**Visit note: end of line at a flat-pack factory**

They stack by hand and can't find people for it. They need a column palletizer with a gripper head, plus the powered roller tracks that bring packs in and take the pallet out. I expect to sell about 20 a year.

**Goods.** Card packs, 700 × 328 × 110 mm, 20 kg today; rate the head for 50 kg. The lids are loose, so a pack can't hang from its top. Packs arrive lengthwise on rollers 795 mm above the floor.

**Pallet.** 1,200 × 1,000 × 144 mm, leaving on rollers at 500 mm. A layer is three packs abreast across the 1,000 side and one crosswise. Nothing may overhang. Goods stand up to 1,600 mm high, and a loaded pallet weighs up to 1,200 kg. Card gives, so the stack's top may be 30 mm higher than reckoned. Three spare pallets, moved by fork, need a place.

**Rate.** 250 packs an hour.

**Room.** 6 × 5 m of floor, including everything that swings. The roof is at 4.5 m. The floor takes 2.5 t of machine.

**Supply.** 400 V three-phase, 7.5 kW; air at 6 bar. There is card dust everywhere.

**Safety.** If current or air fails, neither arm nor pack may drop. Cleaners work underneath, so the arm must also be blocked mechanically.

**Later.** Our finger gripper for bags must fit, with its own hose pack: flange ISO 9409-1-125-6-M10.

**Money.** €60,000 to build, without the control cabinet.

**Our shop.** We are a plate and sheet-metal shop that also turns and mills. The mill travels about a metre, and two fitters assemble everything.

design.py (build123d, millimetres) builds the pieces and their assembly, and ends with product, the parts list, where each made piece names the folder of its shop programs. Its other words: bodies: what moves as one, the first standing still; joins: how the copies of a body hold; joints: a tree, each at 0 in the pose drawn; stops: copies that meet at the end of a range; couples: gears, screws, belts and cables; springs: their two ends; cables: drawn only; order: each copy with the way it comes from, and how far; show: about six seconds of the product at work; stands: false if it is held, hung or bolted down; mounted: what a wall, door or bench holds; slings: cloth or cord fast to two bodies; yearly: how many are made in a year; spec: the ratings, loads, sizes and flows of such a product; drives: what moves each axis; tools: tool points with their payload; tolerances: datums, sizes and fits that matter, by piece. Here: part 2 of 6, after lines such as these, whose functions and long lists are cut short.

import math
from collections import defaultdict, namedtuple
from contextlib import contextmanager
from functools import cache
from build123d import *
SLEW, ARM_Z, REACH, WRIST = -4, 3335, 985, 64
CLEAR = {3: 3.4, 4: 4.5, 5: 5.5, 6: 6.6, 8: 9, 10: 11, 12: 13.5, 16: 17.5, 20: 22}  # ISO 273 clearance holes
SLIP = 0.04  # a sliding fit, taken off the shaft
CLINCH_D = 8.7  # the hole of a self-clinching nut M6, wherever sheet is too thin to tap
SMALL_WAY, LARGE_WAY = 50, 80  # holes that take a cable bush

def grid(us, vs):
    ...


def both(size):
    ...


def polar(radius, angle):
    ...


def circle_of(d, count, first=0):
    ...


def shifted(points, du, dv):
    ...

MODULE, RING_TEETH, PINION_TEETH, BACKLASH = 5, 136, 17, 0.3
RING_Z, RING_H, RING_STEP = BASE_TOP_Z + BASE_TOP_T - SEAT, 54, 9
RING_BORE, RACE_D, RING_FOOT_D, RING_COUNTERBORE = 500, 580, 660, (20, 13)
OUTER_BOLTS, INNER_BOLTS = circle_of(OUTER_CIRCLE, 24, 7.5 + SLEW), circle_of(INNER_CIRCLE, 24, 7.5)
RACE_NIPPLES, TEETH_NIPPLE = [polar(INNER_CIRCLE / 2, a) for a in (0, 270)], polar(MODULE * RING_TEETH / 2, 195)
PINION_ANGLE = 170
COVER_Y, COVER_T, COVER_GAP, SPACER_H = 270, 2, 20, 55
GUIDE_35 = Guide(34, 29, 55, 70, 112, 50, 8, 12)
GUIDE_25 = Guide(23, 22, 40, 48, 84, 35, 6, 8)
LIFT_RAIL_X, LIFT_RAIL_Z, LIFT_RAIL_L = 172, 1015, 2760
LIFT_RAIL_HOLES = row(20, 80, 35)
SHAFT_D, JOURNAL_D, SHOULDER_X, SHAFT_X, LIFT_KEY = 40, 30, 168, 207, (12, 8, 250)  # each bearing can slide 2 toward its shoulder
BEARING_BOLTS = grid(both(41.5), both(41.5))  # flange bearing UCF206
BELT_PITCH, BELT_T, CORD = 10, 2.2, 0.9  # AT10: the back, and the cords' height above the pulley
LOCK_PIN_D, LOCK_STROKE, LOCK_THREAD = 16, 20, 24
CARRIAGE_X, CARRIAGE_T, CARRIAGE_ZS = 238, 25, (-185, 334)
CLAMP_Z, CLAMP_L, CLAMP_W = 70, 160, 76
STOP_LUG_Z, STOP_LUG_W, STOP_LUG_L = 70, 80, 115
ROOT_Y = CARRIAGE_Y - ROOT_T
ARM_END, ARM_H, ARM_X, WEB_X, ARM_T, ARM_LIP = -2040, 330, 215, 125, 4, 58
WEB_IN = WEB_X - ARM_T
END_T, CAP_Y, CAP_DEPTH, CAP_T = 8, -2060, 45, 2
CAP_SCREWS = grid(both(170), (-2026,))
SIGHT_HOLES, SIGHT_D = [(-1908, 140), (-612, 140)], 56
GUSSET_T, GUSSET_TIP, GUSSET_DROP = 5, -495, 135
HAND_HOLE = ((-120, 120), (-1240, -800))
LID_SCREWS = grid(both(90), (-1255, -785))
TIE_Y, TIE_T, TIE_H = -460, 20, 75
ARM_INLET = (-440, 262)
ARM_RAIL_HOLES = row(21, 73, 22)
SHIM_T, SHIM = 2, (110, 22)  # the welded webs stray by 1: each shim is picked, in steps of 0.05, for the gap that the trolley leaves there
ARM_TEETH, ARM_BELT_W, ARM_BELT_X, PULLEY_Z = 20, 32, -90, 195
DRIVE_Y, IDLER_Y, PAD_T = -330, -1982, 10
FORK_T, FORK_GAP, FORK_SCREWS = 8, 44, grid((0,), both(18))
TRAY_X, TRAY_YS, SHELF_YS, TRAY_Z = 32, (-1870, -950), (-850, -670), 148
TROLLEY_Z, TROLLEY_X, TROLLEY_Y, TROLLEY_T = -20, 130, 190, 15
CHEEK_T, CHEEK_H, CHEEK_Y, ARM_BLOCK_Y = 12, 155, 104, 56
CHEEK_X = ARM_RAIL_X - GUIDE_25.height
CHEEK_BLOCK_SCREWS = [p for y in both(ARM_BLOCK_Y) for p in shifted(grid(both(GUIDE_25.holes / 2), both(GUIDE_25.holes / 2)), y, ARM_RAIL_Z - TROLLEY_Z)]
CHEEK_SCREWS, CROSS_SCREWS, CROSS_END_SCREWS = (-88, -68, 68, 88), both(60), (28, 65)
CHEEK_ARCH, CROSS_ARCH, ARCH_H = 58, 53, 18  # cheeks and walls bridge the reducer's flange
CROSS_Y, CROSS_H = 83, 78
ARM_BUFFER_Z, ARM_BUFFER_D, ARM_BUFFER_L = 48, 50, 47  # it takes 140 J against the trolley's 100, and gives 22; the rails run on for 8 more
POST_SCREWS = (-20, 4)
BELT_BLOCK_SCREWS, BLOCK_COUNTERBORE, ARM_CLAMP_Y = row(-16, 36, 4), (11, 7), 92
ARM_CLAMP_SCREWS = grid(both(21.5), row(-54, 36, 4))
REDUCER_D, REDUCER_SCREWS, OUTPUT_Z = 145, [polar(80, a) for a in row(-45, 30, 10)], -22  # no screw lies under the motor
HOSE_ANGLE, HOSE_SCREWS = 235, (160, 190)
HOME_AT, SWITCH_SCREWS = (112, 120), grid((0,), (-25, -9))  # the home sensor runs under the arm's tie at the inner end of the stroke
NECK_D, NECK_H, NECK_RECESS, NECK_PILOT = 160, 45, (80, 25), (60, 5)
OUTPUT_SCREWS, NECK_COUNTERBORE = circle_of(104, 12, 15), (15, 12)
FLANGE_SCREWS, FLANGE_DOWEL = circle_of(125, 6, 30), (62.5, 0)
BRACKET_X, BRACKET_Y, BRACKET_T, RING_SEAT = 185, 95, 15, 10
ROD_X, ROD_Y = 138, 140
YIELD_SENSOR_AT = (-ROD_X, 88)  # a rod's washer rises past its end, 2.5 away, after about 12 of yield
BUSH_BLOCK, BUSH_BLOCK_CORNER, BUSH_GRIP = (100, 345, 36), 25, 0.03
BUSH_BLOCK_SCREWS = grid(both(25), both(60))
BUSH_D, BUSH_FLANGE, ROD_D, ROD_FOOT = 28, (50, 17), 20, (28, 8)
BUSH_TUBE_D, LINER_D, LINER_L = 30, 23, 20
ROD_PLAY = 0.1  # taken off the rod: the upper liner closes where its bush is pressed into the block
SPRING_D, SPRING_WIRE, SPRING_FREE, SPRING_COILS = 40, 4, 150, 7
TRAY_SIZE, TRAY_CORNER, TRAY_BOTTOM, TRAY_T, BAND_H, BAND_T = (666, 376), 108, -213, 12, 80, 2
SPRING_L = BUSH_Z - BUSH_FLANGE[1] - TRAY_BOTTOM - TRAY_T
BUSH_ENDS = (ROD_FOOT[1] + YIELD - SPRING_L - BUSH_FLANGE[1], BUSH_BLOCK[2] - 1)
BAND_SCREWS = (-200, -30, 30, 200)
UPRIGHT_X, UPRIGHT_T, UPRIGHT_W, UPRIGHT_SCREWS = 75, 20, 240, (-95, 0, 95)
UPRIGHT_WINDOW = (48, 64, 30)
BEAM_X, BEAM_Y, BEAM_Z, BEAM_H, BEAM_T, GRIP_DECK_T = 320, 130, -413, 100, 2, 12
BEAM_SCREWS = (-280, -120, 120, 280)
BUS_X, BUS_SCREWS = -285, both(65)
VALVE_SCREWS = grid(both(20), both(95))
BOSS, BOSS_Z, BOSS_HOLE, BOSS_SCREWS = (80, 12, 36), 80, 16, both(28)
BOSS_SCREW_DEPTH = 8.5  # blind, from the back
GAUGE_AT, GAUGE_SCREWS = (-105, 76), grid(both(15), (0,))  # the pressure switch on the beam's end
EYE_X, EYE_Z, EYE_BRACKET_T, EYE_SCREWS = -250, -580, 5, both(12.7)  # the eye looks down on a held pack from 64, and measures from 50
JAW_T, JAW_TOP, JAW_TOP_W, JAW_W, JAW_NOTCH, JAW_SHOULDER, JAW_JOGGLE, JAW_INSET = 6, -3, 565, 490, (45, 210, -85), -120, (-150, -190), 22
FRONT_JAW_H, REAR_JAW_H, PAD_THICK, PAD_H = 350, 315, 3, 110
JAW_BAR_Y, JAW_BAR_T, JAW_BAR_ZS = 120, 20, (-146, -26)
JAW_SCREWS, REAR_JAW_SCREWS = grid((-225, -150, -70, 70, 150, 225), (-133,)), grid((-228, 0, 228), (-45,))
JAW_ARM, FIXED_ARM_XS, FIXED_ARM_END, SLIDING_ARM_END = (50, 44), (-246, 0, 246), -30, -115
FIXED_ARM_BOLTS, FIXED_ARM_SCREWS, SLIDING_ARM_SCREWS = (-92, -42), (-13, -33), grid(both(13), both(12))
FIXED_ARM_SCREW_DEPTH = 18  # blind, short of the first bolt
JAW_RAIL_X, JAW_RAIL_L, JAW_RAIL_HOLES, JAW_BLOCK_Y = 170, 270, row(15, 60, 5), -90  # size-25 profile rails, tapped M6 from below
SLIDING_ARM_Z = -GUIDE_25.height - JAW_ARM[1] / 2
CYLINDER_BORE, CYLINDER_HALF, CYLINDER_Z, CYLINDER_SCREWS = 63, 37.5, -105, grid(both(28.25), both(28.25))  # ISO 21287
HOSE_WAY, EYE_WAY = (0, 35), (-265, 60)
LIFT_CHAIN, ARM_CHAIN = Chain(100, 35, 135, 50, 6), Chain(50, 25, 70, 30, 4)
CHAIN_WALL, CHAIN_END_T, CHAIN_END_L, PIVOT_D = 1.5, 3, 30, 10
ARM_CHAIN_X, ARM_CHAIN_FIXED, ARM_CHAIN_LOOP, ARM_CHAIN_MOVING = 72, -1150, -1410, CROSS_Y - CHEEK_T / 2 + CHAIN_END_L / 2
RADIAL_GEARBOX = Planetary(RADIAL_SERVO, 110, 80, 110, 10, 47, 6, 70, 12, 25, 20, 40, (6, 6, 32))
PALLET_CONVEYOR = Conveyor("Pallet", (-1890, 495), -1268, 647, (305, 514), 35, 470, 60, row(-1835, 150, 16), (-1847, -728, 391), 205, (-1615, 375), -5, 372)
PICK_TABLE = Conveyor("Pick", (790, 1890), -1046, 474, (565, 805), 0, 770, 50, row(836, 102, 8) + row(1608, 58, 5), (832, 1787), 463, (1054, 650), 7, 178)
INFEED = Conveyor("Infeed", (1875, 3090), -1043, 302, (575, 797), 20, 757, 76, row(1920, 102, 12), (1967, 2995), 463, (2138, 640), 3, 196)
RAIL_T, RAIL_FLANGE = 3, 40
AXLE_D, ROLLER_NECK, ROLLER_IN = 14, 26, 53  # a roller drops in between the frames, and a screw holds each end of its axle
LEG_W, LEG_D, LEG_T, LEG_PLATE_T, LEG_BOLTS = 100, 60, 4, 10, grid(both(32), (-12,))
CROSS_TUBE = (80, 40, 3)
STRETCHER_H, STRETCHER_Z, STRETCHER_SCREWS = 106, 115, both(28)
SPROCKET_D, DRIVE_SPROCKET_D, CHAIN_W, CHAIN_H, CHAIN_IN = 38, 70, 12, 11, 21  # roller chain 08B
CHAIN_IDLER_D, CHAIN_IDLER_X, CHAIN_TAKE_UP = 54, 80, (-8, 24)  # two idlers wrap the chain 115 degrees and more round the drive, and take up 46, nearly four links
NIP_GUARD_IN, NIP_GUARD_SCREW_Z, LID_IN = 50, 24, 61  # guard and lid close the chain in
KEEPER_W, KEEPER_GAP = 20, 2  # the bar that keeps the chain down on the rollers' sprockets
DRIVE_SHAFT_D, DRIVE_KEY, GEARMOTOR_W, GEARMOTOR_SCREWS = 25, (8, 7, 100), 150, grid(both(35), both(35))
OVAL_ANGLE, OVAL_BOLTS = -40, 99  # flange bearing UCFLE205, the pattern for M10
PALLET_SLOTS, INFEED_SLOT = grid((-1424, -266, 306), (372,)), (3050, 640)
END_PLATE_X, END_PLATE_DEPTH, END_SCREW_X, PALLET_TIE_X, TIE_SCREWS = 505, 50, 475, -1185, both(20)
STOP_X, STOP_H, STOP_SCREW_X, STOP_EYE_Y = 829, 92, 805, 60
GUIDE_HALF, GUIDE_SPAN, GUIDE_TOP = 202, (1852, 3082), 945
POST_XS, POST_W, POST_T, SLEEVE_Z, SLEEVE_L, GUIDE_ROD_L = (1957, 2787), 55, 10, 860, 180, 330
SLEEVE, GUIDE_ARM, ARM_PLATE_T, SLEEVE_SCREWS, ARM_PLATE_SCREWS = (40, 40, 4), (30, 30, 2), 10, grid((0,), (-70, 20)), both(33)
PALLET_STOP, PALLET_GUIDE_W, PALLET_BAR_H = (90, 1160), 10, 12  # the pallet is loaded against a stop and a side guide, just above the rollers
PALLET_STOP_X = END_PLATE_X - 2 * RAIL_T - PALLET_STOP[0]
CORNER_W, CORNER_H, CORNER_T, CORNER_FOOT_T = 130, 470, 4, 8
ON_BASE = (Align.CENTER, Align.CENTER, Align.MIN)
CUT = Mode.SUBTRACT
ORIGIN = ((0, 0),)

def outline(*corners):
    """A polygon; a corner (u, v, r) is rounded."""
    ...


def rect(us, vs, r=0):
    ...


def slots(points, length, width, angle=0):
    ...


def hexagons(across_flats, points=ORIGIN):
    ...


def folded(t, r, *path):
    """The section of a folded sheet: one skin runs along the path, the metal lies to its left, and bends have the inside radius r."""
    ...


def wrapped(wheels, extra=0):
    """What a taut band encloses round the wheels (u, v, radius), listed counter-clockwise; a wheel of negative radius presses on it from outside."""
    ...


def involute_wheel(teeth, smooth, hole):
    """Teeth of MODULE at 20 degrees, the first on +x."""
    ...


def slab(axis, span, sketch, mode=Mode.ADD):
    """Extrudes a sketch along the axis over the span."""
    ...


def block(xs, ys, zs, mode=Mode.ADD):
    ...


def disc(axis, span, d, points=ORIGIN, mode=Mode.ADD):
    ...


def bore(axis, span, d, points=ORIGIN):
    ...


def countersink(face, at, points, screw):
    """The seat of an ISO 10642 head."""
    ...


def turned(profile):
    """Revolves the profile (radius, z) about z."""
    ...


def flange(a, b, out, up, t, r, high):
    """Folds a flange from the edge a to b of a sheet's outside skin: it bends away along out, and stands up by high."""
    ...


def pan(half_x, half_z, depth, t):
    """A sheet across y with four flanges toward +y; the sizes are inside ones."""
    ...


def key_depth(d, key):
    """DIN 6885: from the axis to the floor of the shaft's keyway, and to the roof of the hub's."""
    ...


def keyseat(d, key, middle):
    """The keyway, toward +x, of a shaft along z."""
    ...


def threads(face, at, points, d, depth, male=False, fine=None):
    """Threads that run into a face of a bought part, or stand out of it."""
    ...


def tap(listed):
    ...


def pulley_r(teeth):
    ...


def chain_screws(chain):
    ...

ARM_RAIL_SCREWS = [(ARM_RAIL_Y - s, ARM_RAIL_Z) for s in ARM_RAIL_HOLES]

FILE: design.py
def arm_channel(side):
    """A lipped channel that opens away from the arm's middle. Returns the span of its web."""
    path = [(side * x, z) for x, z in ((ARM_X, ARM_H - ARM_LIP), (ARM_X, ARM_H), (WEB_IN, ARM_H), (WEB_IN, 0), (ARM_X, 0), (ARM_X, ARM_LIP))]
    web = (side * WEB_IN, side * WEB_X)
    slab("y", (ARM_END, ROOT_Y), folded(ARM_T, ARM_T + 1, *path[::side]))
    bore("x", web, CLEAR[6], ARM_RAIL_SCREWS)
    bore("x", web, SIGHT_D, SIGHT_HOLES)
    for z in (0, ARM_H - ARM_T):
        bore("z", (z, z + ARM_T), 4, [p for p in CAP_SCREWS if p[0] * side > 0])
    return web


def make_arm_right_channel():
    with BuildPart() as piece:
        arm_channel(1)
    return piece.part


def make_arm_left_channel():
    with BuildPart() as piece:
        web = arm_channel(-1)
        bore("x", web, RADIAL_GEARBOX.pilot + 4, [(DRIVE_Y, PULLEY_Z)])
        bore("x", web, SMALL_WAY, [ARM_INLET])
    return piece.part


@cache
def make_rail_shim():
    """It slides up over two of the rail's screws."""
    (length, high), pitch = SHIM, ARM_RAIL_HOLES[1] - ARM_RAIL_HOLES[0]
    with BuildPart() as piece:
        slab("x", both(SHIM_T / 2), rect(both(length / 2), both(high / 2), 2))
        slab("x", both(SHIM_T / 2), slots(grid(both(pitch / 2), (high / 2,)), high + CLEAR[6], CLEAR[6], 90), CUT)
    return piece.part


def make_arm_roof():
    with BuildPart() as piece:
        block(both(WEB_X + 25), (CAP_Y + CAP_DEPTH + 10, ROOT_Y), (0, ARM_T))
        slab("z", (0, ARM_T), rect(*HAND_HOLE, 4), CUT)
        bore("z", (0, ARM_T), 4, LID_SCREWS)
    return piece.part


def make_arm_lid():
    with BuildPart() as piece:
        slab("z", (0, CAP_T), rect(both(WEB_X + 10), (HAND_HOLE[1][0] - 28, HAND_HOLE[1][1] + 28), 8))
        bore("z", (0, CAP_T), CLEAR[4], LID_SCREWS)
    return piece.part


def make_arm_end_plate():
    with BuildPart() as piece:
        slab("y", (-END_T, 0), rect(both(ARM_X), (0, ARM_H), 9))
        bore("y", (-END_T, 0), CLEAR[8], shifted(FORK_SCREWS, ARM_BELT_X, PULLEY_Z))
    return piece.part


def make_arm_tie():
    with BuildPart() as piece:
        slab("y", (0, TIE_T), outline((4 - WEB_IN, 0), (WEB_IN - 4, 0), (WEB_IN, 10), (WEB_IN, TIE_H), (-WEB_IN, TIE_H), (-WEB_IN, 10)))
    return piece.part


def make_chain_tray():
    with BuildPart() as piece:
        block((TRAY_X, WEB_IN), TRAY_YS, (-ARM_T, 0))
        bore("z", (-ARM_T, 0), ARM_CHAIN.screw, shifted(grid(chain_screws(ARM_CHAIN), (-CHAIN_END_L / 2,)), ARM_CHAIN_X, ARM_CHAIN_FIXED))
    return piece.part


def make_cable_shelf():
    """It carries the cables on their way to the chain; the trolley goes in between it and the tray."""
    with BuildPart() as piece:
        block((TRAY_X, WEB_IN), SHELF_YS, (-ARM_T, 0))
    return piece.part


def make_gearbox_pad():
    box = RADIAL_GEARBOX
    with BuildPart() as piece:
        slab("z", (0, PAD_T), rect(both(62), both(62), 8))
        bore("z", (0, PAD_T), box.pilot)
        bore("z", (0, PAD_T), box.screw, grid(both(box.bolts), both(box.bolts)))
    return piece.part


def gusset(side):
    """Its outside face lies on x = 0, its root on y = 0; the slanted edge is flanged inward."""
    tip, heel = Vector(0, GUSSET_TIP - ROOT_Y, 0), Vector(0, -45, -GUSSET_DROP)
    along = (heel - tip).normalized()
    slab("x", sorted((0, -side * GUSSET_T)), outline((0, ARM_LIP), (tip.Y, ARM_LIP), (tip.Y, 0), (heel.Y, heel.Z), (0, heel.Z)))
    flange(tuple(tip + along * 15), tuple(heel - along * 15), (0, along.Z, -along.Y), (-side, 0, 0), GUSSET_T, GUSSET_T + 1, 40)


def make_right_gusset():
    with BuildPart() as piece:
        gusset(1)
    return piece.part


def make_left_gusset():
    with BuildPart() as piece:
        gusset(-1)
    return piece.part


def make_end_cap():
    with BuildPart() as piece:
        pan(ARM_X + 1, ARM_H / 2, CAP_DEPTH, CAP_T)
        block(both(WEB_IN), (ARM_END - CAP_Y, CAP_DEPTH), (-ARM_H / 2 - CAP_T, -ARM_H / 2), CUT)  # the trolley runs in here on its buffer's stroke
        bore("z", both(ARM_H), CLEAR[4], shifted(CAP_SCREWS, 0, -CAP_Y))
    return piece.part


FORK_BACK = ARM_END + 8 - IDLER_Y


def make_idler_fork():
    x = FORK_GAP / 2 + FORK_T
    with BuildPart() as piece:
        slab("z", both(30), folded(FORK_T, FORK_T, (-x, 16), (-x, FORK_BACK), (x, FORK_BACK), (x, 16)))
        bore("x", (-x, 0), 8)
        bore("x", (0, x), CLEAR[8])
        bore("y", (FORK_BACK, FORK_BACK + FORK_T), 8, FORK_SCREWS)
    return piece.part


# ================================================================ trolley

CHEEK_MID, CROSS_MID = CHEEK_X - CHEEK_T / 2, CROSS_Y - CHEEK_T / 2
TROLLEY_SCREWS = grid(both(CHEEK_MID), CHEEK_SCREWS) + grid(CROSS_SCREWS, both(CROSS_MID))
HOSE_BRACKET_SCREWS = [polar(r, HOSE_ANGLE) for r in HOSE_SCREWS]
HOME_SCREWS = shifted(SWITCH_SCREWS, *HOME_AT)
CHEEK_WALL_SCREWS = grid(both(CROSS_MID), CROSS_END_SCREWS)
ARM_BELT_Z = PULLEY_Z - TROLLEY_Z - pulley_r(ARM_TEETH) - BELT_T
POST_TOP = TRAY_Z + 2 * CHAIN_END_T + 2 * ARM_CHAIN.radius - TROLLEY_Z


def make_trolley_plate():
    plate = (-TROLLEY_T, 0)
    with BuildPart() as piece:
        slab("z", plate, rect(both(TROLLEY_X), both(TROLLEY_Y), 10))
        bore("z", plate, REDUCER_D)
        bore("z", plate, 6, REDUCER_SCREWS)
        bore("z", plate, 5, HOSE_BRACKET_SCREWS)
        bore("z", plate, CLEAR[6], TROLLEY_SCREWS)
        bore("z", plate, 4, HOME_SCREWS)
    return piece.part


@cache
def make_trolley_cheek():
    thick = both(CHEEK_T / 2)
    half = [(CHEEK_ARCH, ARCH_H, 4), (CHEEK_ARCH, 0), (CHEEK_Y, 0), (CHEEK_Y, CHEEK_H, 5)]
    with BuildPart() as piece:
        slab("x", thick, outline(*half, *((-p[0], *p[1:]) for p in half[::-1])))
        bore("x", thick, CLEAR[6], CHEEK_BLOCK_SCREWS + CHEEK_WALL_SCREWS)
        bore("z", (0, 18), 6, grid((0,), CHEEK_SCREWS))
        bore("z", (CHEEK_H - 18, CHEEK_H), 6, grid((0,), BELT_BLOCK_SCREWS))
    return piece.part


@cache
def make_trolley_wall():
    thick, end = both(CHEEK_T / 2), CHEEK_X - CHEEK_T
    with BuildPart() as piece:
        block(both(end), thick, (0, CROSS_H))
        slab("y", thick, rect(both(CROSS_ARCH), both(ARCH_H), 4), CUT)
        for side in both(1):
            bore("x", (side * end, side * (end - 18)), 6, grid((0,), CROSS_END_SCREWS))
        bore("y", thick, 8, [(0, ARM_BUFFER_Z)])
        bore("z", (0, 18), 6, grid(CROSS_SCREWS, (0,)))
        bore("z", (CROSS_H - 17, CROSS_H), 5, grid(POST_SCREWS, (0,)))
    return piece.part


def make_belt_block():
    high, feet = ARM_BELT_Z - CHEEK_H, grid((-CHEEK_MID - ARM_BELT_X,), BELT_BLOCK_SCREWS)
    with BuildPart() as piece:
        block(both(27), (-28, ARM_CLAMP_Y + CLAMP_L / 2), (0, high))
        bore("z", (0, high), CLEAR[6], feet)
        bore("z", (high - BLOCK_COUNTERBORE[1], high), BLOCK_COUNTERBORE[0], feet)
        bore("z", (high - 19, high), 5, shifted(ARM_CLAMP_SCREWS, 0, ARM_CLAMP_Y))
    return piece.part


def make_chain_post():
    high, x = POST_TOP - CROSS_H, TRAY_X - 4
    with BuildPart() as piece:
        slab("y", both(15), folded(ARM_T, ARM_T, (-30, 0), (x, 0), (x, high), (WEB_IN - 9, high)))
        bore("z", (0, ARM_T), CLEAR[5], grid(POST_SCREWS, (0,)))
        bore("z", (high, high + ARM_T), ARM_CHAIN.screw, shifted(grid(chain_screws(ARM_CHAIN), (0,)), ARM_CHAIN_X, 0))
    return piece.part


def make_hose_bracket():
    with BuildPart() as piece:
        slab("y", both(22), folded(ARM_T, ARM_T, (300, -143), (335, -112), (228, 0), (145, 0)))
        bore("z", (-ARM_T, 0), CLEAR[5], grid(HOSE_SCREWS, (0,)))
    return piece.part


# ================================================================ wrist and gripper

def make_neck():
    """The tool flange lies on z = 0."""
    r, (recess_d, recess_h), (pilot_d, pilot_h) = NECK_D / 2, NECK_RECESS, NECK_PILOT
    with BuildPart() as piece:
        turned([(recess_d / 2 + 1, 0), (r - 1, 0), (r, 1), (r, NECK_H - 1), (r - 1, NECK_H), (pilot_d / 2 + 0.5, NECK_H), (pilot_d / 2, NECK_H - 0.5),
                (pilot_d / 2, recess_h), (recess_d / 2, recess_h), (recess_d / 2, 1)])
        bore("z", (0, NECK_H), CLEAR[8], OUTPUT_SCREWS)
        bore("z", (0, NECK_COUNTERBORE[1]), NECK_COUNTERBORE[0], OUTPUT_SCREWS)
        bore("z", (0, 27), 10, FLANGE_SCREWS)
        bore("z", (0, NECK_H), 10, [FLANGE_DOWEL])
    return piece.part


def make_centring_ring():
    r, top = (NECK_RECESS[0] - SLIP) / 2, NECK_RECESS[1] - 0.2
    with BuildPart() as piece:
        turned([(r - 3, -RING_SEAT), (r - 1, -RING_SEAT), (r, 1 - RING_SEAT), (r, top - 1), (r - 1, top), (r - 3, top)])
    return piece.part


BRACKET_BLOCK_SCREWS = [p for x in both(ROD_X) for p in shifted(BUSH_BLOCK_SCREWS, x, 0)]
YIELD_SENSOR_SCREWS = [(side * x, side * y) for side in both(1) for x, y in shifted(SWITCH_SCREWS, *YIELD_SENSOR_AT)]


def make_spring_bracket():
    plate = (-BRACKET_T, 0)
    with BuildPart() as piece:
        slab("z", plate, rect(both(BRACKET_X), both(BRACKET_Y), 15))
        bore("z", (-RING_SEAT, 0), NECK_RECESS[0])
        bore("z", plate, NECK_RECESS[0] - 10)
        bore("z", plate, CLEAR[10], FLANGE_SCREWS)
        bore("z", plate, 10, [FLANGE_DOWEL])
        bore("z", plate, CLEAR[8], BRACKET_BLOCK_SCREWS)
        bore("z", plate, 4, YIELD_SENSOR_SCREWS)
    return piece.part


@cache
def make_bush_block():
    w, length, high = BUSH_BLOCK
    with BuildPart() as piece:
        slab("z", (0, high), rect(both(w / 2), both(length / 2), BUSH_BLOCK_CORNER))
        bore("z", (0, high), BUSH_D, grid((0,), both(ROD_Y)))
        bore("z", (0, high), 8, BUSH_BLOCK_SCREWS)
    return piece.part


@cache
def make_spring_bush():
    """Its collar, under z = 0, seats the spring."""
    r, tube, bore_r, (collar_d, collar_h), (low, high) = BUSH_D / 2 + BUSH_GRIP, BUSH_TUBE_D / 2, LINER_D / 2, BUSH_FLANGE, BUSH_ENDS
    with BuildPart() as piece:
        turned([(bore_r, low), (tube - 1, low), (tube, low + 1), (tube, -collar_h), (SPRING_D / 2, -collar_h), (collar_d / 2, -3), (collar_d / 2, 0),
                (r, 0), (r, high - 1), (r - 0.5, high), (bore_r, high)])
    return piece.part


ROD_TOP = -BRACKET_T - TRAY_BOTTOM - TRAY_T
ROD_ENDS = (-TRAY_T - 18, ROD_TOP + 20)


@cache
def make_spring_rod():
    """M12 at both ends; its foot meets the bush at the end of the yield."""
    body, r, step = ROD_FOOT[0] / 2, (ROD_D - ROD_PLAY) / 2, ROD_FOOT[1]
    with BuildPart() as piece:
        turned([(0, ROD_ENDS[0]), (4.8, ROD_ENDS[0]), (6, ROD_ENDS[0] + 1.2), (6, 0), (body, 0), (body, step), (r, step), (r, ROD_TOP - 0.5), (r - 0.5, ROD_TOP),
                (6, ROD_TOP), (6, ROD_ENDS[1] - 1.2), (4.8, ROD_ENDS[1]), (0, ROD_ENDS[1])])
    return piece.part


@cache
def make_spring():
    with BuildPart() as piece:
        Cylinder(SPRING_D / 2, SPRING_L, align=ON_BASE)
        bore("z", (0, SPRING_L), SPRING_D - 2 * SPRING_WIRE)
    return piece.part


UPRIGHT_BOLTS = grid(both(UPRIGHT_X), UPRIGHT_SCREWS)


def make_frame_plate():
    plate, (x, y) = (0, TRAY_T), (s / 2 for s in TRAY_SIZE)
    with BuildPart() as piece:
        slab("z", plate, rect(both(x), both(y), TRAY_CORNER))
        slab("z", plate, slots(grid(both(215), (0,)), 200, 70, 90), CUT)
        slab("z", plate, slots(ORIGIN, 240, 80, 90), CUT)
        bore("z", plate, CLEAR[12], grid(both(ROD_X), both(ROD_Y)))
        bore("z", plate, CLEAR[8], UPRIGHT_BOLTS)
        bore("z", plate, 5, grid((BUS_X,), BUS_SCREWS))
        for side in both(1):
            bore("y", (side * y, side * (y - 14)), 5, grid(BAND_SCREWS, (TRAY_T / 2,)))
    return piece.part


@cache
def make_frame_band():
    x, y = (s / 2 + BAND_T for s in TRAY_SIZE)
    with BuildPart() as piece:
        slab("z", (0, BAND_H), folded(BAND_T, TRAY_CORNER, (0.5, -y), (x, -y), (x, y), (0.5, y)))
        bore("y", both(y), CLEAR[5], grid(BAND_SCREWS[2:], (TRAY_T / 2,)))
    return piece.part


@cache
def make_upright():
    thick, high = both(UPRIGHT_T / 2), TRAY_BOTTOM - BEAM_Z - GRIP_DECK_T
    with BuildPart() as piece:
        block(thick, both(UPRIGHT_W / 2), (0, high))
        slab("x", thick, slots([(0, UPRIGHT_WINDOW[0])], *UPRIGHT_WINDOW[1:]), CUT)
        for ends in ((0, 22), (high - 22, high)):
            bore("z", ends, 8, grid((0,), UPRIGHT_SCREWS))
    return piece.part


DECK_RAIL_SCREWS = grid(both(JAW_RAIL_X), [s - JAW_RAIL_L / 2 for s in JAW_RAIL_HOLES])
DECK_ARM_BOLTS = grid(FIXED_ARM_XS, FIXED_ARM_BOLTS)
EYE_BRACKET_SCREWS = grid((EYE_X - 25,), both(10))


def make_gripper_deck():
    plate, x, y = (0, GRIP_DECK_T), BEAM_X - BEAM_T, BEAM_Y - BEAM_T
    with BuildPart() as piece:
        slab("z", plate, rect(both(x), both(y), 5))
        bore("z", plate, CLEAR[8], UPRIGHT_BOLTS)
        countersink("-z", 0, UPRIGHT_BOLTS, 8)
        bore("z", plate, 8, DECK_ARM_BOLTS)
        bore("z", plate, CLEAR[6], DECK_RAIL_SCREWS)
        bore("z", plate, 5, VALVE_SCREWS + EYE_BRACKET_SCREWS)
        bore("z", plate, 40, [HOSE_WAY, EYE_WAY])
        for side in both(1):
            bore("y", (side * y, side * (y - 14)), 5, grid(BEAM_SCREWS[::3], (GRIP_DECK_T / 2,)))
    return piece.part


def beam_cover():
    """One long side and one end of the beam. Returns the span of the long side."""
    wall = (-BEAM_Y, BEAM_T - BEAM_Y)
    slab("z", (0, BEAM_H), folded(BEAM_T, BEAM_T, (-BEAM_X, BEAM_Y - BEAM_T - 0.5), (-BEAM_X, -BEAM_Y), (BEAM_X, -BEAM_Y)))
    slab("y", wall, rect(both(68), (16, 58), 16), CUT)
    bore("y", wall, CLEAR[5], grid(BEAM_SCREWS[::3], (GRIP_DECK_T / 2,)))
    return wall


def make_beam_cover():
    with BuildPart() as piece:
        wall = beam_cover()
        bore("y", wall, BOSS_HOLE, [(0, BOSS_Z)])
        bore("y", wall, CLEAR[5], grid(BOSS_SCREWS, (BOSS_Z,)))
    return piece.part


def make_rear_beam_cover():
    end, at = (-BEAM_X, BEAM_T - BEAM_X), (-GAUGE_AT[0], GAUGE_AT[1])
    with BuildPart() as piece:
        beam_cover()
        slab("x", end, slots([at], 36, 18, 90), CUT)
        bore("x", end, CLEAR[4], shifted(GAUGE_SCREWS, *at))
    return piece.part


def make_beam_boss():
    w, thick, high = BOSS
    with BuildPart() as piece:
        block(both(w / 2), (-thick, 0), both(high / 2))
        bore("y", (-thick, 0), BOSS_HOLE)
        bore("y", (-BOSS_SCREW_DEPTH, 0), 5, grid(BOSS_SCREWS, (0,)))
    return piece.part


@cache
def make_fixed_arm():
    w, high = JAW_ARM
    with BuildPart() as piece:
        block(both(w / 2), (-JAW_BAR_Y, FIXED_ARM_END), (-high, 0))
        bore("z", (-high, 0), CLEAR[8], grid((0,), FIXED_ARM_BOLTS))
        bore("y", (-JAW_BAR_Y, FIXED_ARM_SCREW_DEPTH - JAW_BAR_Y), 8, grid((0,), FIXED_ARM_SCREWS))
    return piece.part


JAW_BLOCK_SCREWS = shifted(grid(both(GUIDE_25.holes / 2), both(GUIDE_25.holes / 2)), 0, JAW_BLOCK_Y)


@cache
def make_sliding_arm():
    w, high = JAW_ARM
    with BuildPart() as piece:
        block(both(w / 2), (SLIDING_ARM_END, JAW_BAR_Y), both(high / 2))
        bore("z", both(high / 2), CLEAR[6], JAW_BLOCK_SCREWS)
        bore("y", (JAW_BAR_Y - 25, JAW_BAR_Y), 8, SLIDING_ARM_SCREWS)
    return piece.part


def jaw_outline(bottom):
    half, (near, far, floor) = JAW_TOP_W / 2, JAW_NOTCH
    side = [(JAW_W / 2, bottom, 6), (JAW_W / 2, JAW_SHOULDER - 12, 6), (half, JAW_SHOULDER, 6), (half, JAW_TOP), (far, JAW_TOP), (far, floor, 14), (near, floor, 14), (near, JAW_TOP)]
    return outline(*side, *((-p[0], *p[1:]) for p in side[::-1]))


FRONT_JAW_SCREWS = grid(FIXED_ARM_XS, FIXED_ARM_SCREWS)
JAW_BAR_SCREWS = [p for x in both(JAW_RAIL_X) for p in shifted(SLIDING_ARM_SCREWS, x, SLIDING_ARM_Z)]


def make_fixed_jaw_bar():
    """It backs the blade and carries the cylinder; its outer face lies on y = 0."""
    thick, cylinder = (0, JAW_BAR_T), shifted(CYLINDER_SCREWS, 0, CYLINDER_Z)
    with BuildPart() as piece:
        slab("y", thick, jaw_outline(JAW_BAR_ZS[0]))
        bore("y", thick, CLEAR[8], FRONT_JAW_SCREWS + cylinder)
        countersink("-y", 0, cylinder, 8)
        bore("y", thick, CLEAR[6], JAW_SCREWS)
    return piece.part


def make_jaw_bar():
    """It backs the rear jaw; its outer face lies on y = 0."""
    thick = (0, JAW_BAR_T)
    with BuildPart() as piece:
        block(both(JAW_W / 2), thick, JAW_BAR_ZS)
        bore("y", thick, CLEAR[8], JAW_BAR_SCREWS)
        bore("y", thick, CLEAR[10], [(0, CYLINDER_Z)])
        bore("y", thick, CLEAR[6], JAW_SCREWS)
        bore("y", thick, 6, REAR_JAW_SCREWS)
    return piece.part


def jaw(drop):
    """A joggled plate that lies against y = 0. Returns the span of its upper part."""
    upper = (-JAW_T, 0)
    slab("x", both(JAW_TOP_W / 2), folded(JAW_T, JAW_T + 1, (JAW_INSET, -drop), (JAW_INSET, JAW_JOGGLE[1]), (0, JAW_JOGGLE[0]), (0, JAW_TOP)))
    slab("y", (-JAW_T, JAW_INSET), jaw_outline(-drop), Mode.INTERSECT)
    bore("y", upper, 6, JAW_SCREWS)
    return upper


def make_front_jaw():
    with BuildPart() as piece:
        upper = jaw(FRONT_JAW_H)
        bore("y", upper, CLEAR[8], FRONT_JAW_SCREWS)
    return piece.part


def make_rear_jaw():
    with BuildPart() as piece:
        upper = jaw(REAR_JAW_H)
        bore("y", upper, CLEAR[6], REAR_JAW_SCREWS)
        bore("y", upper, 20, [(0, CYLINDER_Z)])  # for the piston rod's screw
    return piece.part


def make_jaw_pad():
    with BuildPart() as piece:
        slab("y", (0, PAD_THICK), rect(both(JAW_W / 2 - 3), (0, PAD_H), 6))
    return piece.part


def make_eye_bracket():
    drop = EYE_Z - BEAM_Z
    with BuildPart() as piece:
        slab("y", both(20), folded(EYE_BRACKET_T, EYE_BRACKET_T, (0, drop - 22), (0, 0), (-40, 0)))
        bore("z", (-EYE_BRACKET_T, 0), CLEAR[5], shifted(EYE_BRACKET_SCREWS, -EYE_X, 0))
        bore("x", (-EYE_BRACKET_T, 0), 3, grid((0,), [drop + s for s in EYE_SCREWS]))
    return piece.part


# ================================================================ conveyors: x from the conveyor's first end, y from its middle, z from the underside of its frame

def own(c, points):
    """Places (x, z) in the cell, as the conveyor's own."""
    return shifted(points, -c.xs[0], -c.zs[0])


def length_of(c):
    return c.xs[1] - c.xs[0]


def height_of(c):
    return c.zs[1] - c.zs[0]


def flange_y(c):
    return c.half + RAIL_FLANGE - LEG_D / 2 - LEG_BOLTS[0][1]


def frame_bolts(c):
    return [x + dx - c.xs[0] for x in c.legs for dx, _ in LEG_BOLTS]


def guard_screws(c):
    return [100, length_of(c) / 2, length_of(c) - 100]


def earth_of(c):
    return c.drive[0] - c.xs[0] + 380, flange_y(c)


def oval_bolts():
    return shifted([polar(s * OVAL_BOLTS / 2, OVAL_ANGLE) for s in both(1)], *own(INFEED, [INFEED.drive])[0])


def idlers_of(c, high):
    return own(c, [(c.drive[0] + x, c.drive[1] + high) for x in both(CHAIN_IDLER_X)])


def axles_of(c):
    return own(c, grid(c.rollers, (c.axle_z,)))


def nip_guard_screws(c):
    return grid((100, length_of(c) / 2 + 150, length_of(c) - 100), (NIP_GUARD_SCREW_Z,))


def frame_nuts(c, side):
    """Where clinch nuts lie along the lower and the upper flange."""
    lower, upper = {PALLET_CONVEYOR: ([END_SCREW], [END_SCREW]), PICK_TABLE: ([], [STOP_SCREW]), INFEED: ([], [])}[c]
    return grid(lower, (side * flange_y(c),)), grid(upper + guard_screws(c) * (side > 0), (side * flange_y(c),))


def side_frame(c, side):
    """A channel that opens outward. Returns the span of its web."""
    inside, edge, high = c.half - RAIL_T, c.half + RAIL_FLANGE, height_of(c)
    path = [(side * y, z) for y, z in [(edge, high - c.lip)] * bool(c.lip) + [(edge, high), (inside, high), (inside, 0), (edge, 0)]]
    web = sorted((side * inside, side * c.half))
    slab("x", (0, length_of(c)), folded(RAIL_T, RAIL_T, *path[::side]))
    bore("y", web, CLEAR[8], axles_of(c))
    if c is PALLET_CONVEYOR:  # spare holes halve the pitch
        bore("y", web, CLEAR[8], shifted(axles_of(c)[1:], (c.rollers[0] - c.rollers[1]) / 2, 0))
    bore("z", (0, RAIL_T), CLEAR[8], grid(frame_bolts(c), (side * flange_y(c),)))
    for z, nuts in zip((0, high - RAIL_T), frame_nuts(c, side)):
        if nuts:
            bore("z", (z, z + RAIL_T), CLINCH_D, nuts)
    if side > 0:
        bore("y", web, 46, own(c, [c.drive]))
        slab("y", web, slots(idlers_of(c, sum(CHAIN_TAKE_UP) / 2), CLEAR[10] + CHAIN_TAKE_UP[1] - CHAIN_TAKE_UP[0], CLEAR[10], 90), CUT)
        bore("y", web, CLEAR[6], nip_guard_screws(c))
        bore("z", (0, RAIL_T), CLINCH_D, [earth_of(c)])
        bore("y", web, CLEAR[8], shifted(GEARMOTOR_SCREWS, *own(c, [c.drive])[0]))
    return web


END_SCREW = END_SCREW_X - PALLET_CONVEYOR.xs[0]
TIE_BOLTS = [PALLET_TIE_X + x - PALLET_CONVEYOR.xs[0] for x in TIE_SCREWS]
STOP_SCREW = STOP_SCREW_X - PICK_TABLE.xs[0]


def make_pallet_near_frame():
    c = PALLET_CONVEYOR
    with BuildPart() as piece:
        web = side_frame(c, -1)
        bore("z", (0, RAIL_T), CLEAR[6], grid(TIE_BOLTS, (-flange_y(c),)))
        slab("y", web, slots(own(c, PALLET_SLOTS), 44, 11), CUT)
    return piece.part


def make_pallet_far_frame():
    c = PALLET_CONVEYOR
    with BuildPart() as piece:
        side_frame(c, 1)
        bore("z", (0, RAIL_T), CLEAR[6], grid(TIE_BOLTS, (flange_y(c),)))
    return piece.part


def make_pick_near_frame():
    with BuildPart() as piece:
        side_frame(PICK_TABLE, -1)
    return piece.part


def make_pick_far_frame():
    with BuildPart() as piece:
        side_frame(PICK_TABLE, 1)
    return piece.part

def make_infeed_near_frame():
    with BuildPart() as piece:
        web = side_frame(INFEED, -1)
        bore("y", web, 32, own(INFEED, [INFEED.drive]))
        bore("y", web, CLEAR[10], oval_bolts())
        slab("y", web, slots(own(INFEED, [INFEED_SLOT]), 50, 11, 90), CUT)
    return piece.part


def make_infeed_far_frame():
    with BuildPart() as piece:
        web = side_frame(INFEED, 1)
        slab("y", web, slots(own(INFEED, [INFEED_SLOT]), 50, 11, 90), CUT)
    return piece.part


@cache
def make_leg_plate():
    with BuildPart() as piece:
        slab("z", (0, LEG_PLATE_T), rect(both(LEG_W / 2), both(LEG_D / 2), 2 * LEG_T))
        bore("z", (0, LEG_PLATE_T), 16)
        bore("z", (0, LEG_PLATE_T), 8, LEG_BOLTS)
    return piece.part


def leg(high):
    """A channel that opens toward +y."""
    x, y = LEG_W / 2, LEG_D / 2
    slab("z", (0, high), folded(LEG_T, LEG_T, (-x, y - 2 * LEG_T), (-x, -y), (x, -y), (x, y - 2 * LEG_T)))


@cache
def make_short_leg():
    with BuildPart() as piece:
        leg(PALLET_CONVEYOR.leg_h)
    return piece.part


@cache
def make_long_leg():
    with BuildPart() as piece:
        leg(PICK_TABLE.leg_h)
        bore("y", (-LEG_D / 2, 0), CLINCH_D, grid((0,), [STRETCHER_Z + s for s in STRETCHER_SCREWS]))
    return piece.part


def box_tube(half_length, w, h, wall):
    """Square or oblong tube along y."""
    slab("y", both(half_length), rect(both(w / 2), both(h / 2), 2 * wall))
    slab("y", both(half_length), rect(both(w / 2 - wall), both(h / 2 - wall), wall), CUT)


def cross_tube(c):
    with BuildPart() as piece:
        box_tube(c.half + RAIL_FLANGE - LEG_T, *CROSS_TUBE)
        bore("z", (-CROSS_TUBE[1] / 2, 0), 6.6)  # vent
    return piece.part


@cache
def make_pallet_cross_tube():
    return cross_tube(PALLET_CONVEYOR)


@cache
def make_pick_cross_tube():
    return cross_tube(PICK_TABLE)


@cache
def make_infeed_cross_tube():
    return cross_tube(INFEED)


def make_pallet_tie():
    c = PALLET_CONVEYOR
    with BuildPart() as piece:
        box_tube(c.half + RAIL_FLANGE, *CROSS_TUBE)
        bore("z", (0, CROSS_TUBE[1] / 2), CLINCH_D, grid(TIE_SCREWS, both(flange_y(c))))
    return piece.part


def stretcher(c):
    """Its outside face lies on y = 0; it is flanged between the legs."""
    span, z = c.legs[1] - c.legs[0], STRETCHER_H / 2 - 2 * RAIL_T
    with BuildPart() as piece:
        slab("y", (0, RAIL_T), rect(both(span / 2 + 16), both(z), 3))
        for side in both(1):
            flange((LEG_W / 2 + 3 - span / 2, 0, side * z), (span / 2 - LEG_W / 2 - 3, 0, side * z), (0, 0, side), (0, 1, 0), RAIL_T, RAIL_T, 30)
        bore("y", (0, RAIL_T), CLEAR[6], grid(both(span / 2), STRETCHER_SCREWS))
    return piece.part


@cache
def make_pick_stretcher():
    return stretcher(PICK_TABLE)


@cache
def make_infeed_stretcher():
    return stretcher(INFEED)


def chain_guard(c, xs):
    """It lies on the far frame's upper flange."""
    edge = c.half + RAIL_FLANGE + 3 * COVER_T
    with BuildPart() as piece:
        slab("x", xs, folded(COVER_T, COVER_T, (edge, -25), (edge, COVER_T), (c.half - LID_IN, COVER_T)))
        slab("z", (0, COVER_T), slots(grid(guard_screws(c), (flange_y(c),)), 10, CLEAR[6]), CUT)
    return piece.part


def make_pallet_chain_guard():
    return chain_guard(PALLET_CONVEYOR, (0, END_PLATE_X - END_PLATE_DEPTH - 2 - PALLET_CONVEYOR.xs[0]))


def make_pick_chain_guard():
    return chain_guard(PICK_TABLE, (STOP_X + 2 - PICK_TABLE.xs[0], length_of(PICK_TABLE)))


def make_pallet_guide():
    """It hangs under the edge of the chain guard."""
    with BuildPart() as piece:
        block((0, PALLET_STOP_X - PALLET_CONVEYOR.xs[0]), (0, PALLET_GUIDE_W), (-PALLET_BAR_H, 0))
    return piece.part


def make_pallet_stop():
    """It hangs under the end plate's upper flange."""
    with BuildPart() as piece:
        block((0, PALLET_STOP[0]), both(PALLET_STOP[1] / 2), (-PALLET_BAR_H, 0))
    return piece.part


def nip_guard(c):
    """A trough that closes the chain in from below, from inside and at both ends; three pillars hold it to the far frame. Returns the span of its wall."""
    t, length, low, top = COVER_T, length_of(c), 2 * RAIL_T, height_of(c) - 1
    y, notch = c.half - NIP_GUARD_IN, ROLLER_NECK + 4
    slab("x", (2 * t + 1, length - 2 * t - 1), folded(t, t, (y, top), (y, low), (c.half - RAIL_T - 1, low)))
    block((2 * t, length - 2 * t), (y, y + t), (low + 2 * t + 1, top))
    for x, out in ((2 * t, -1), (length - 2 * t, 1)):
        flange((x, y, low + 2 * t + 1), (x, y, top), (out, 0, 0), (0, 1, 0), t, t, NIP_GUARD_IN - RAIL_T - 1)
    bore("y", (y, y + t), CLEAR[6], nip_guard_screws(c))
    slab("y", (y, y + t), slots(shifted(axles_of(c), 0, notch), 3 * notch, notch, 90), CUT)
    return y, y + t


def make_pallet_nip_guard():
    with BuildPart() as piece:
        nip_guard(PALLET_CONVEYOR)
    return piece.part


def make_pick_nip_guard():
    with BuildPart() as piece:
        nip_guard(PICK_TABLE)
    return piece.part


def make_infeed_nip_guard():
    with BuildPart() as piece:
        wall = nip_guard(INFEED)
        bore("y", wall, DRIVE_SHAFT_D + 6, own(INFEED, [INFEED.drive]))
        slab("y", wall, slots(own(INFEED, [INFEED_SLOT]), 50, 11, 90), CUT)
    return piece.part


def keeper_thickness(c):
    return round(c.zs[1] - c.axle_z - SPROCKET_D / 2 - CHAIN_H - KEEPER_GAP)


def chain_keeper(c):
    """It hangs under z = 0, over the chain's upper run."""
    with BuildPart() as piece:
        block((c.rollers[0] - c.xs[0], c.rollers[-1] - c.xs[0]), both(KEEPER_W / 2), (-keeper_thickness(c), 0))
    return piece.part


def make_pallet_chain_keeper():
    return chain_keeper(PALLET_CONVEYOR)


def make_pick_chain_keeper():
    return chain_keeper(PICK_TABLE)


def make_infeed_chain_keeper():
    return chain_keeper(INFEED)


def make_conveyor_end_plate():
    c = PALLET_CONVEYOR
    with BuildPart() as piece:
        pan(c.half + RAIL_FLANGE + 1, height_of(c) / 2, END_PLATE_DEPTH, RAIL_T)
        bore("z", both(height_of(c)), CLEAR[6], grid(both(flange_y(c)), (END_PLATE_X - END_SCREW_X,)))
    return piece.part


def make_pack_stop():
    c, x = PICK_TABLE, STOP_X - PICK_TABLE.xs[0]
    with BuildPart() as piece:
        slab("y", both(c.half + RAIL_FLANGE), folded(RAIL_T, RAIL_T, (0, 0), (x, 0), (x, STOP_H)))
        bore("z", (0, RAIL_T), CLEAR[6], grid((STOP_SCREW,), both(flange_y(c))))
        bore("x", (x - RAIL_T, x), 3, grid((STOP_EYE_Y,), [STOP_H / 2 + s for s in EYE_SCREWS]))
        bore("x", (x - RAIL_T, x), 12, [(STOP_EYE_Y, STOP_H / 2)])
    return piece.part


GUIDE_XS_OWN = [x - INFEED.xs[0] for x in GUIDE_SPAN]
GUIDE_ROD_Z = SLEEVE_Z + SLEEVE[2] + GUIDE_ARM[1] / 2 - INFEED.zs[1]


def make_far_guide():
    """Its foot lies on z = 0 and covers the chain."""
    c = INFEED
    with BuildPart() as piece:
        slab("x", GUIDE_XS_OWN, folded(RAIL_T, RAIL_T, (GUIDE_HALF, GUIDE_TOP - c.zs[1]), (GUIDE_HALF, 0), (c.half + RAIL_FLANGE, 0)))
        bore("z", (0, RAIL_T), CLEAR[6], grid(guard_screws(c), (flange_y(c),)))
    return piece.part


def make_near_guide():
    top, posts = GUIDE_TOP - INFEED.zs[1], [x - INFEED.xs[0] for x in POST_XS]
    with BuildPart() as piece:
        slab("x", GUIDE_XS_OWN, folded(RAIL_T, RAIL_T, (0, 2), (0, top), (-20, top)))
        slab("y", (-RAIL_T, 0), slots([(sum(posts) / 2, GUIDE_ROD_Z)], posts[1] - posts[0] + 90, CLEAR[8]), CUT)
    return piece.part


@cache
def make_guide_post():
    with BuildPart() as piece:
        block(both(POST_W / 2), (-POST_T, 0), (0, SLEEVE_Z - INFEED.zs[0]))
    return piece.part


@cache
def make_guide_sleeve():
    with BuildPart() as piece:
        box_tube(SLEEVE_L / 2, *SLEEVE)
        bore("z", (0, SLEEVE[1] / 2), CLEAR[8], SLEEVE_SCREWS)
    return piece.part


@cache
def make_guide_arm():
    with BuildPart() as piece:
        box_tube(GUIDE_ROD_L / 2, *GUIDE_ARM)
    return piece.part


@cache
def make_guide_arm_plate():
    with BuildPart() as piece:
        slab("y", (-ARM_PLATE_T, 0), rect(both(45), both(22), 6))
        bore("y", (-ARM_PLATE_T, 0), 8, grid(ARM_PLATE_SCREWS, (0,)))
    return piece.part


DRIVE_KEY_Z, HUB_END = 8 - GEARMOTOR_W, NIP_GUARD_IN - 2 * COVER_T


def drive_shaft(length):
    """Bright bar; its tapped end lies on z = 0."""
    with BuildPart() as piece:
        disc("z", (-length, 0), DRIVE_SHAFT_D)
        keyseat(DRIVE_SHAFT_D, DRIVE_KEY, DRIVE_KEY_Z)
        bore("z", (-24, 0), 10)
    return piece.part


@cache
def make_stub_shaft():
    return drive_shaft(GEARMOTOR_W + HUB_END)


def make_infeed_shaft():
    return drive_shaft(GEARMOTOR_W + 2 * INFEED.half + 36)


@cache
def make_corner_guide():
    with BuildPart() as piece:
        slab("z", (0, CORNER_H), folded(CORNER_T, CORNER_T, (CORNER_T, -CORNER_W), (CORNER_T, CORNER_T), (-CORNER_W, CORNER_T)))
    return piece.part


@cache
def make_corner_foot():
    w, x = CORNER_W + 10, 80
    with BuildPart() as piece:
        slab("z", (0, CORNER_FOOT_T), outline((-8, -w, 5), (x, -w, 10), (x, x, 10), (-w, x, 10), (-w, -8, 5), (-8, -8, 5)))
        bore("z", (0, CORNER_FOOT_T), CLEAR[12], [(50, -100), (-100, 50)])
    return piece.part


# ================================================================ bought: fasteners

HEX_KEY = {3: 2.5, 4: 3, 5: 4, 6: 5, 8: 6, 10: 8, 12: 10, 16: 14}
SPANNER = {10: 16, 12: 18, 16: 24}
CAP_HEAD = {3: 5.5, 4: 7, 5: 8.5, 6: 10, 8: 13, 10: 16, 12: 18, 16: 24}
BUTTON_HEAD = {4: 7.6, 5: 9.5, 6: 10.5, 8: 14, 10: 17.5}
HEX_HEAD = {10: 6.4, 12: 7.5}
NUT_H, LOCKNUT_H = {10: 8.4, 16: 14.8}, {12: 14.4}
WASHER_T, HEAVY_WASHER, TORQUE_WASHER = 2.5, {10: (28, 10.5, 4), 12: (35, 13, 5)}, (40, 10.5, 4)


def shank(d, length, top=0):
    return [(0, -length), (d / 2 - 0.6, -length), (d / 2, 0.6 - length), (d / 2, top)]


def socket(across_flats, top, depth):
    slab("z", (top - depth, top), hexagons(across_flats), CUT)


@cache
def make_cap_screw(d, length):
    r = CAP_HEAD[d] / 2
    with BuildPart() as piece:
        turned(shank(d, length) + [(r, 0), (r, d), (0, d)])
        socket(HEX_KEY[d], d, 0.55 * d)
    return piece.part


@cache
def make_button_screw(d, length):
    r, high = BUTTON_HEAD[d] / 2, 0.55 * d
    with BuildPart() as piece:
        turned(shank(d, length) + [(r, 0), (r, 0.3 * high, 0.25 * d), (0.55 * r, high), (0, high)])
        socket(HEX_KEY[d] - 1, high, 0.6 * high)
    return piece.part


@cache
def make_countersunk_screw(d, length):
    with BuildPart() as piece:
        turned(shank(d, length, -0.62 * d) + [(1.12 * d, 0), (0, 0)])
        socket(HEX_KEY[d] - 1, 0, 0.4 * d)
    return piece.part


@cache
def make_hexagon_bolt(d, length):
    with BuildPart() as piece:
        turned(shank(d, length) + [(0, 0)])
        slab("z", (0, HEX_HEAD[d]), hexagons(SPANNER[d]))
    return piece.part


@cache
def make_set_screw(d, length):
    with BuildPart() as piece:
        turned(shank(d, length) + [(0, 0)])
        socket(d / 2, 0, 0.4 * d)
    return piece.part


@cache
def make_nut(d, high):
    with BuildPart() as piece:
        slab("z", (0, high), hexagons(SPANNER[d]))
        bore("z", (0, high), d)
    return piece.part


@cache
def make_clinch_nut():
    with BuildPart() as piece:
        disc("z", (0, 4), 11)
        disc("z", (-0.9, 0), CLINCH_D)
        bore("z", (-0.9, 4), 6)
    return piece.part


WELD_NUT_H = 6.5
WELD_NUT_THREADS = threads("+z", WELD_NUT_H, ORIGIN, 8, WELD_NUT_H)


@cache
def make_weld_nut():
    with BuildPart() as piece:
        slab("z", (0, WELD_NUT_H), hexagons(14))
        tap(WELD_NUT_THREADS)
    return piece.part


@cache
def make_ring(outside, inside, high):
    with BuildPart() as piece:
        disc("z", (0, high), outside)
        bore("z", (0, high), inside)
    return piece.part


LOCK_WASHER, TONGUE_T, LUG_END, LUG_BARREL = (11, 6.4, 0.7), 0.8, -20, 5.6


@cache
def make_ring_lug():
    """DIN 46234, M6; its barrel points along -x."""
    with BuildPart() as piece:
        disc("z", (0, TONGUE_T), 11)
        block((LUG_END + 6, 0), both(2), (0, TONGUE_T))
        disc("x", (LUG_END, LUG_END + 9), LUG_BARREL, [(0, LUG_BARREL / 2 + 0.1)])
        bore("z", (0, TONGUE_T), 6.5)
    return piece.part


@cache
def make_dowel(d, length):
    with BuildPart() as piece:
        disc("z", (0, length), d + 0.015)  # m6
        chamfer(piece.edges().filter_by(GeomType.CIRCLE), 0.6)
    return piece.part


@cache
def make_key(d, key):
    """DIN 6885 A, as it lies in a shaft along z."""
    floor = key_depth(d, key)[0]
    with BuildPart() as piece:
        slab("x", (floor, floor + key[1]), slots(ORIGIN, key[2] - SLIP, key[0] - SLIP, 90))
    return piece.part


SPACER_THREADS = threads("-z", 0, ORIGIN, 6, 8, male=True) + threads("+z", SPACER_H, ORIGIN, 6, 14)


@cache
def make_spacer():
    with BuildPart() as piece:
        slab("z", (0, SPACER_H), hexagons(10))
        disc("z", (-8, 0), 6)
        tap(SPACER_THREADS[1:])
    return piece.part


PILLAR_H = NIP_GUARD_IN - COVER_T - RAIL_T
PILLAR_THREADS = threads("-z", 0, ORIGIN, 6, 14) + threads("+z", PILLAR_H, ORIGIN, 6, 14)


@cache
def make_pillar():
    with BuildPart() as piece:
        slab("z", (0, PILLAR_H), hexagons(10))
        tap(PILLAR_THREADS)
    return piece.part


@cache
def make_buffer(d, high, stud):
    with BuildPart() as piece:
        turned([(0, -stud), (stud / 2, -stud), (stud / 2, 0), (d / 2, 0), (d / 2, high, 3), (0, high)])
    return piece.part


NIPPLE_THREADS = threads("-z", 0, ORIGIN, 6, 6, male=True)


@cache
def make_grease_nipple():
    with BuildPart() as piece:
        turned([(0, -6), (3, -6), (3, 4), (2.4, 5), (2.4, 6.5), (3.25, 8), (2.2, 10.5), (0, 10.5)])
        slab("z", (0, 3), hexagons(7))
    return piece.part


PLUNGER_H, PLUNGER_COLLAR = 40, (19, 5)
PLUNGER_THREADS = threads("-z", 0, ORIGIN, LOCK_THREAD, CARRIAGE_T - 1, male=True, fine=3)


def make_lock_plunger():
    with BuildPart() as piece:
        disc("z", (1 - CARRIAGE_T, PLUNGER_H), LOCK_THREAD)
        slab("z", (0, 12), hexagons(30))
        bore("z", (-CARRIAGE_T, PLUNGER_H), LOCK_PIN_D + 0.06)
        bore("z", (0, LOCK_STROKE + PLUNGER_COLLAR[1]), PLUNGER_COLLAR[0] + 0.2)
    return piece.part


def make_lock_pin():
    r, tip, knob = LOCK_PIN_D / 2, -CARRIAGE_T - STOP_LUG_L, PLUNGER_H + LOCK_STROKE + 1
    with BuildPart() as piece:
        turned([(0, tip), (r - 1.5, tip), (r, tip + 1.5), (r, knob), (12, knob), (12, knob + 12), (20, knob + 16), (20, knob + 26, 5), (0, knob + 26)])
        disc("z", (LOCK_STROKE, LOCK_STROKE + PLUNGER_COLLAR[1]), PLUNGER_COLLAR[0])
    return piece.part


# ================================================================ bought: bearings and guides

RING_THREADS = threads("+z", RING_H, RACE_NIPPLES, 6, 9)
RACE_RIB = (19, 35)


def make_slewing_ring_outer():
    gap = SLEW + PINION_ANGLE + 180 / RING_TEETH
    with BuildPart() as piece:
        disc("z", (0, RING_H), RING_FOOT_D)
        bore("z", (0, RING_H), RACE_D + 0.1)
        bore("z", [z + RING_STEP / 2 for z in RACE_RIB], RACE_D + 16.1)
        bore("z", (0, RING_H), CLEAR[12], OUTER_BOLTS)
        bore("z", (RING_H - RING_COUNTERBORE[1], RING_H), RING_COUNTERBORE[0], OUTER_BOLTS)
        slab("z", (5, RING_H), Rot(0, 0, gap) * involute_wheel(RING_TEETH, smooth=False, hole=RING_FOOT_D - 4))
    return piece.part


def make_slewing_ring_inner():
    with BuildPart() as piece:
        disc("z", (0, RING_H), RACE_D - 0.1)
        disc("z", (RACE_RIB[0] - RING_STEP / 2 + 0.05, RACE_RIB[1] - RING_STEP / 2 - 0.05), RACE_D + 16)  # the row of balls
        bore("z", (0, RING_H), RING_BORE)
        bore("z", (0, RING_H), CLEAR[12], INNER_BOLTS)
        bore("z", (0, RING_COUNTERBORE[1]), RING_COUNTERBORE[0], INNER_BOLTS)
        tap(RING_THREADS)
    return piece.part


def rail_section(guide, play=0):
    """Across x, standing on y = 0 and rising toward -y."""
    w, h = guide.rail_w / 2 + play, guide.rail_h
    half = [(w, 0), (w, -0.3 * h + play), (w - 4, -0.45 * h + play), (w - 4, -0.6 * h - play), (w, -0.75 * h - play), (w, -h - play)]
    return outline(*half, *((-u, v) for u, v in half[::-1]))


def rail_threads(holes):
    return threads("+y", 0, grid((0,), holes), GUIDE_25.screw, 12)


RAIL_SEAT = 17


@cache
def make_lift_rail():
    holes = grid((0,), LIFT_RAIL_HOLES)
    with BuildPart() as piece:
        slab("z", (0, LIFT_RAIL_L), rail_section(GUIDE_35))
        bore("y", (-GUIDE_35.rail_h, 0), CLEAR[8], holes)
        bore("y", (-GUIDE_35.rail_h, -RAIL_SEAT), 14, holes)
    return piece.part


@cache
def make_tapped_rail(length, holes):
    with BuildPart() as piece:
        slab("z", (0, length), rail_section(GUIDE_25))
        tap(rail_threads(holes))
    return piece.part


def block_threads(guide):
    return threads("-y", -guide.height, grid(both(guide.holes / 2), both(guide.holes / 2)), guide.screw, guide.tapped)


@cache
def make_runner_block(guide):
    steel = guide.block_l / 2 - 14
    with BuildPart() as piece:
        block(both(guide.block_w / 2), (-guide.height, -guide.screw), both(steel))
        block(both(guide.block_w / 2 - 1), (1 - guide.height, -guide.screw), both(guide.block_l / 2))  # end caps and wipers
        slab("z", both(guide.block_l), rail_section(guide, 0.03), CUT)
        tap(block_threads(guide))
    return piece.part


Insert = namedtuple("Insert", "bore ring boss boss_h width")
INSERT_206, INSERT_205, BEARING_FLANGE_T = Insert(JOURNAL_D, 45, 84, 31, 40.2), Insert(DRIVE_SHAFT_D + SLIP, 38, 66, 27, 36), 13


def bearing_boss(insert):
    turned([(0, 0), (insert.boss / 2, 0), (insert.boss / 2, insert.boss_h, 4), (0, insert.boss_h)])
    bore("z", (0, insert.boss_h), insert.ring + 0.06)
    bore("z", (10, 22), insert.ring + 12.06)


@cache
def make_square_bearing():
    with BuildPart() as piece:
        slab("z", (0, BEARING_FLANGE_T), rect(both(54), both(54), 12))
        bearing_boss(INSERT_206)
        bore("z", (0, BEARING_FLANGE_T), 12, BEARING_BOLTS)
    return piece.part


def make_oval_bearing():
    ears = grid(both(OVAL_BOLTS / 2), (0,))
    with BuildPart() as piece:
        for ear in ears:
            slab("z", (0, BEARING_FLANGE_T), wrapped([(0, 0, INSERT_205.boss / 2 + 1), (*ear, 15)]))
        bearing_boss(INSERT_205)
        bore("z", (0, BEARING_FLANGE_T), 12, ears)
    return piece.part


def insert_threads(insert):
    return threads("+x", insert.ring / 2, [(0, insert.width - 4.5)], 6, (insert.ring - insert.bore) / 2 + 1)


@cache
def make_bearing_ring(insert):
    with BuildPart() as piece:
        disc("z", (2, insert.width), insert.ring)
        disc("z", (10.03, 21.97), insert.ring + 12)  # the row of balls
        bore("z", (2, insert.width), insert.bore)
        tap(insert_threads(insert))
    return piece.part


# ================================================================ bought: servos and gearboxes, with the output toward -z

PILOT_H, SUN_H, INPUT_BEARING = 3, 20, (-26, -14)
SOCKET_NECK, PLUG_IN, PLUG_BACK = 10, 10, 30  # the socket's foot, the length of a plug's thread, and the socket's place from the motor's back


def servo_bolts(servo):
    return circle_of(servo.pcd, 4, 45)


def servo_seat(servo):
    return 1.5 * servo.screw


def servo_socket(servo):
    return [(0, servo.length - PLUG_BACK)]


def socket_threads(servo):
    return threads("+y", servo.size / 2 + SOCKET_NECK, servo_socket(servo), 23, PLUG_IN, male=True, fine=1)
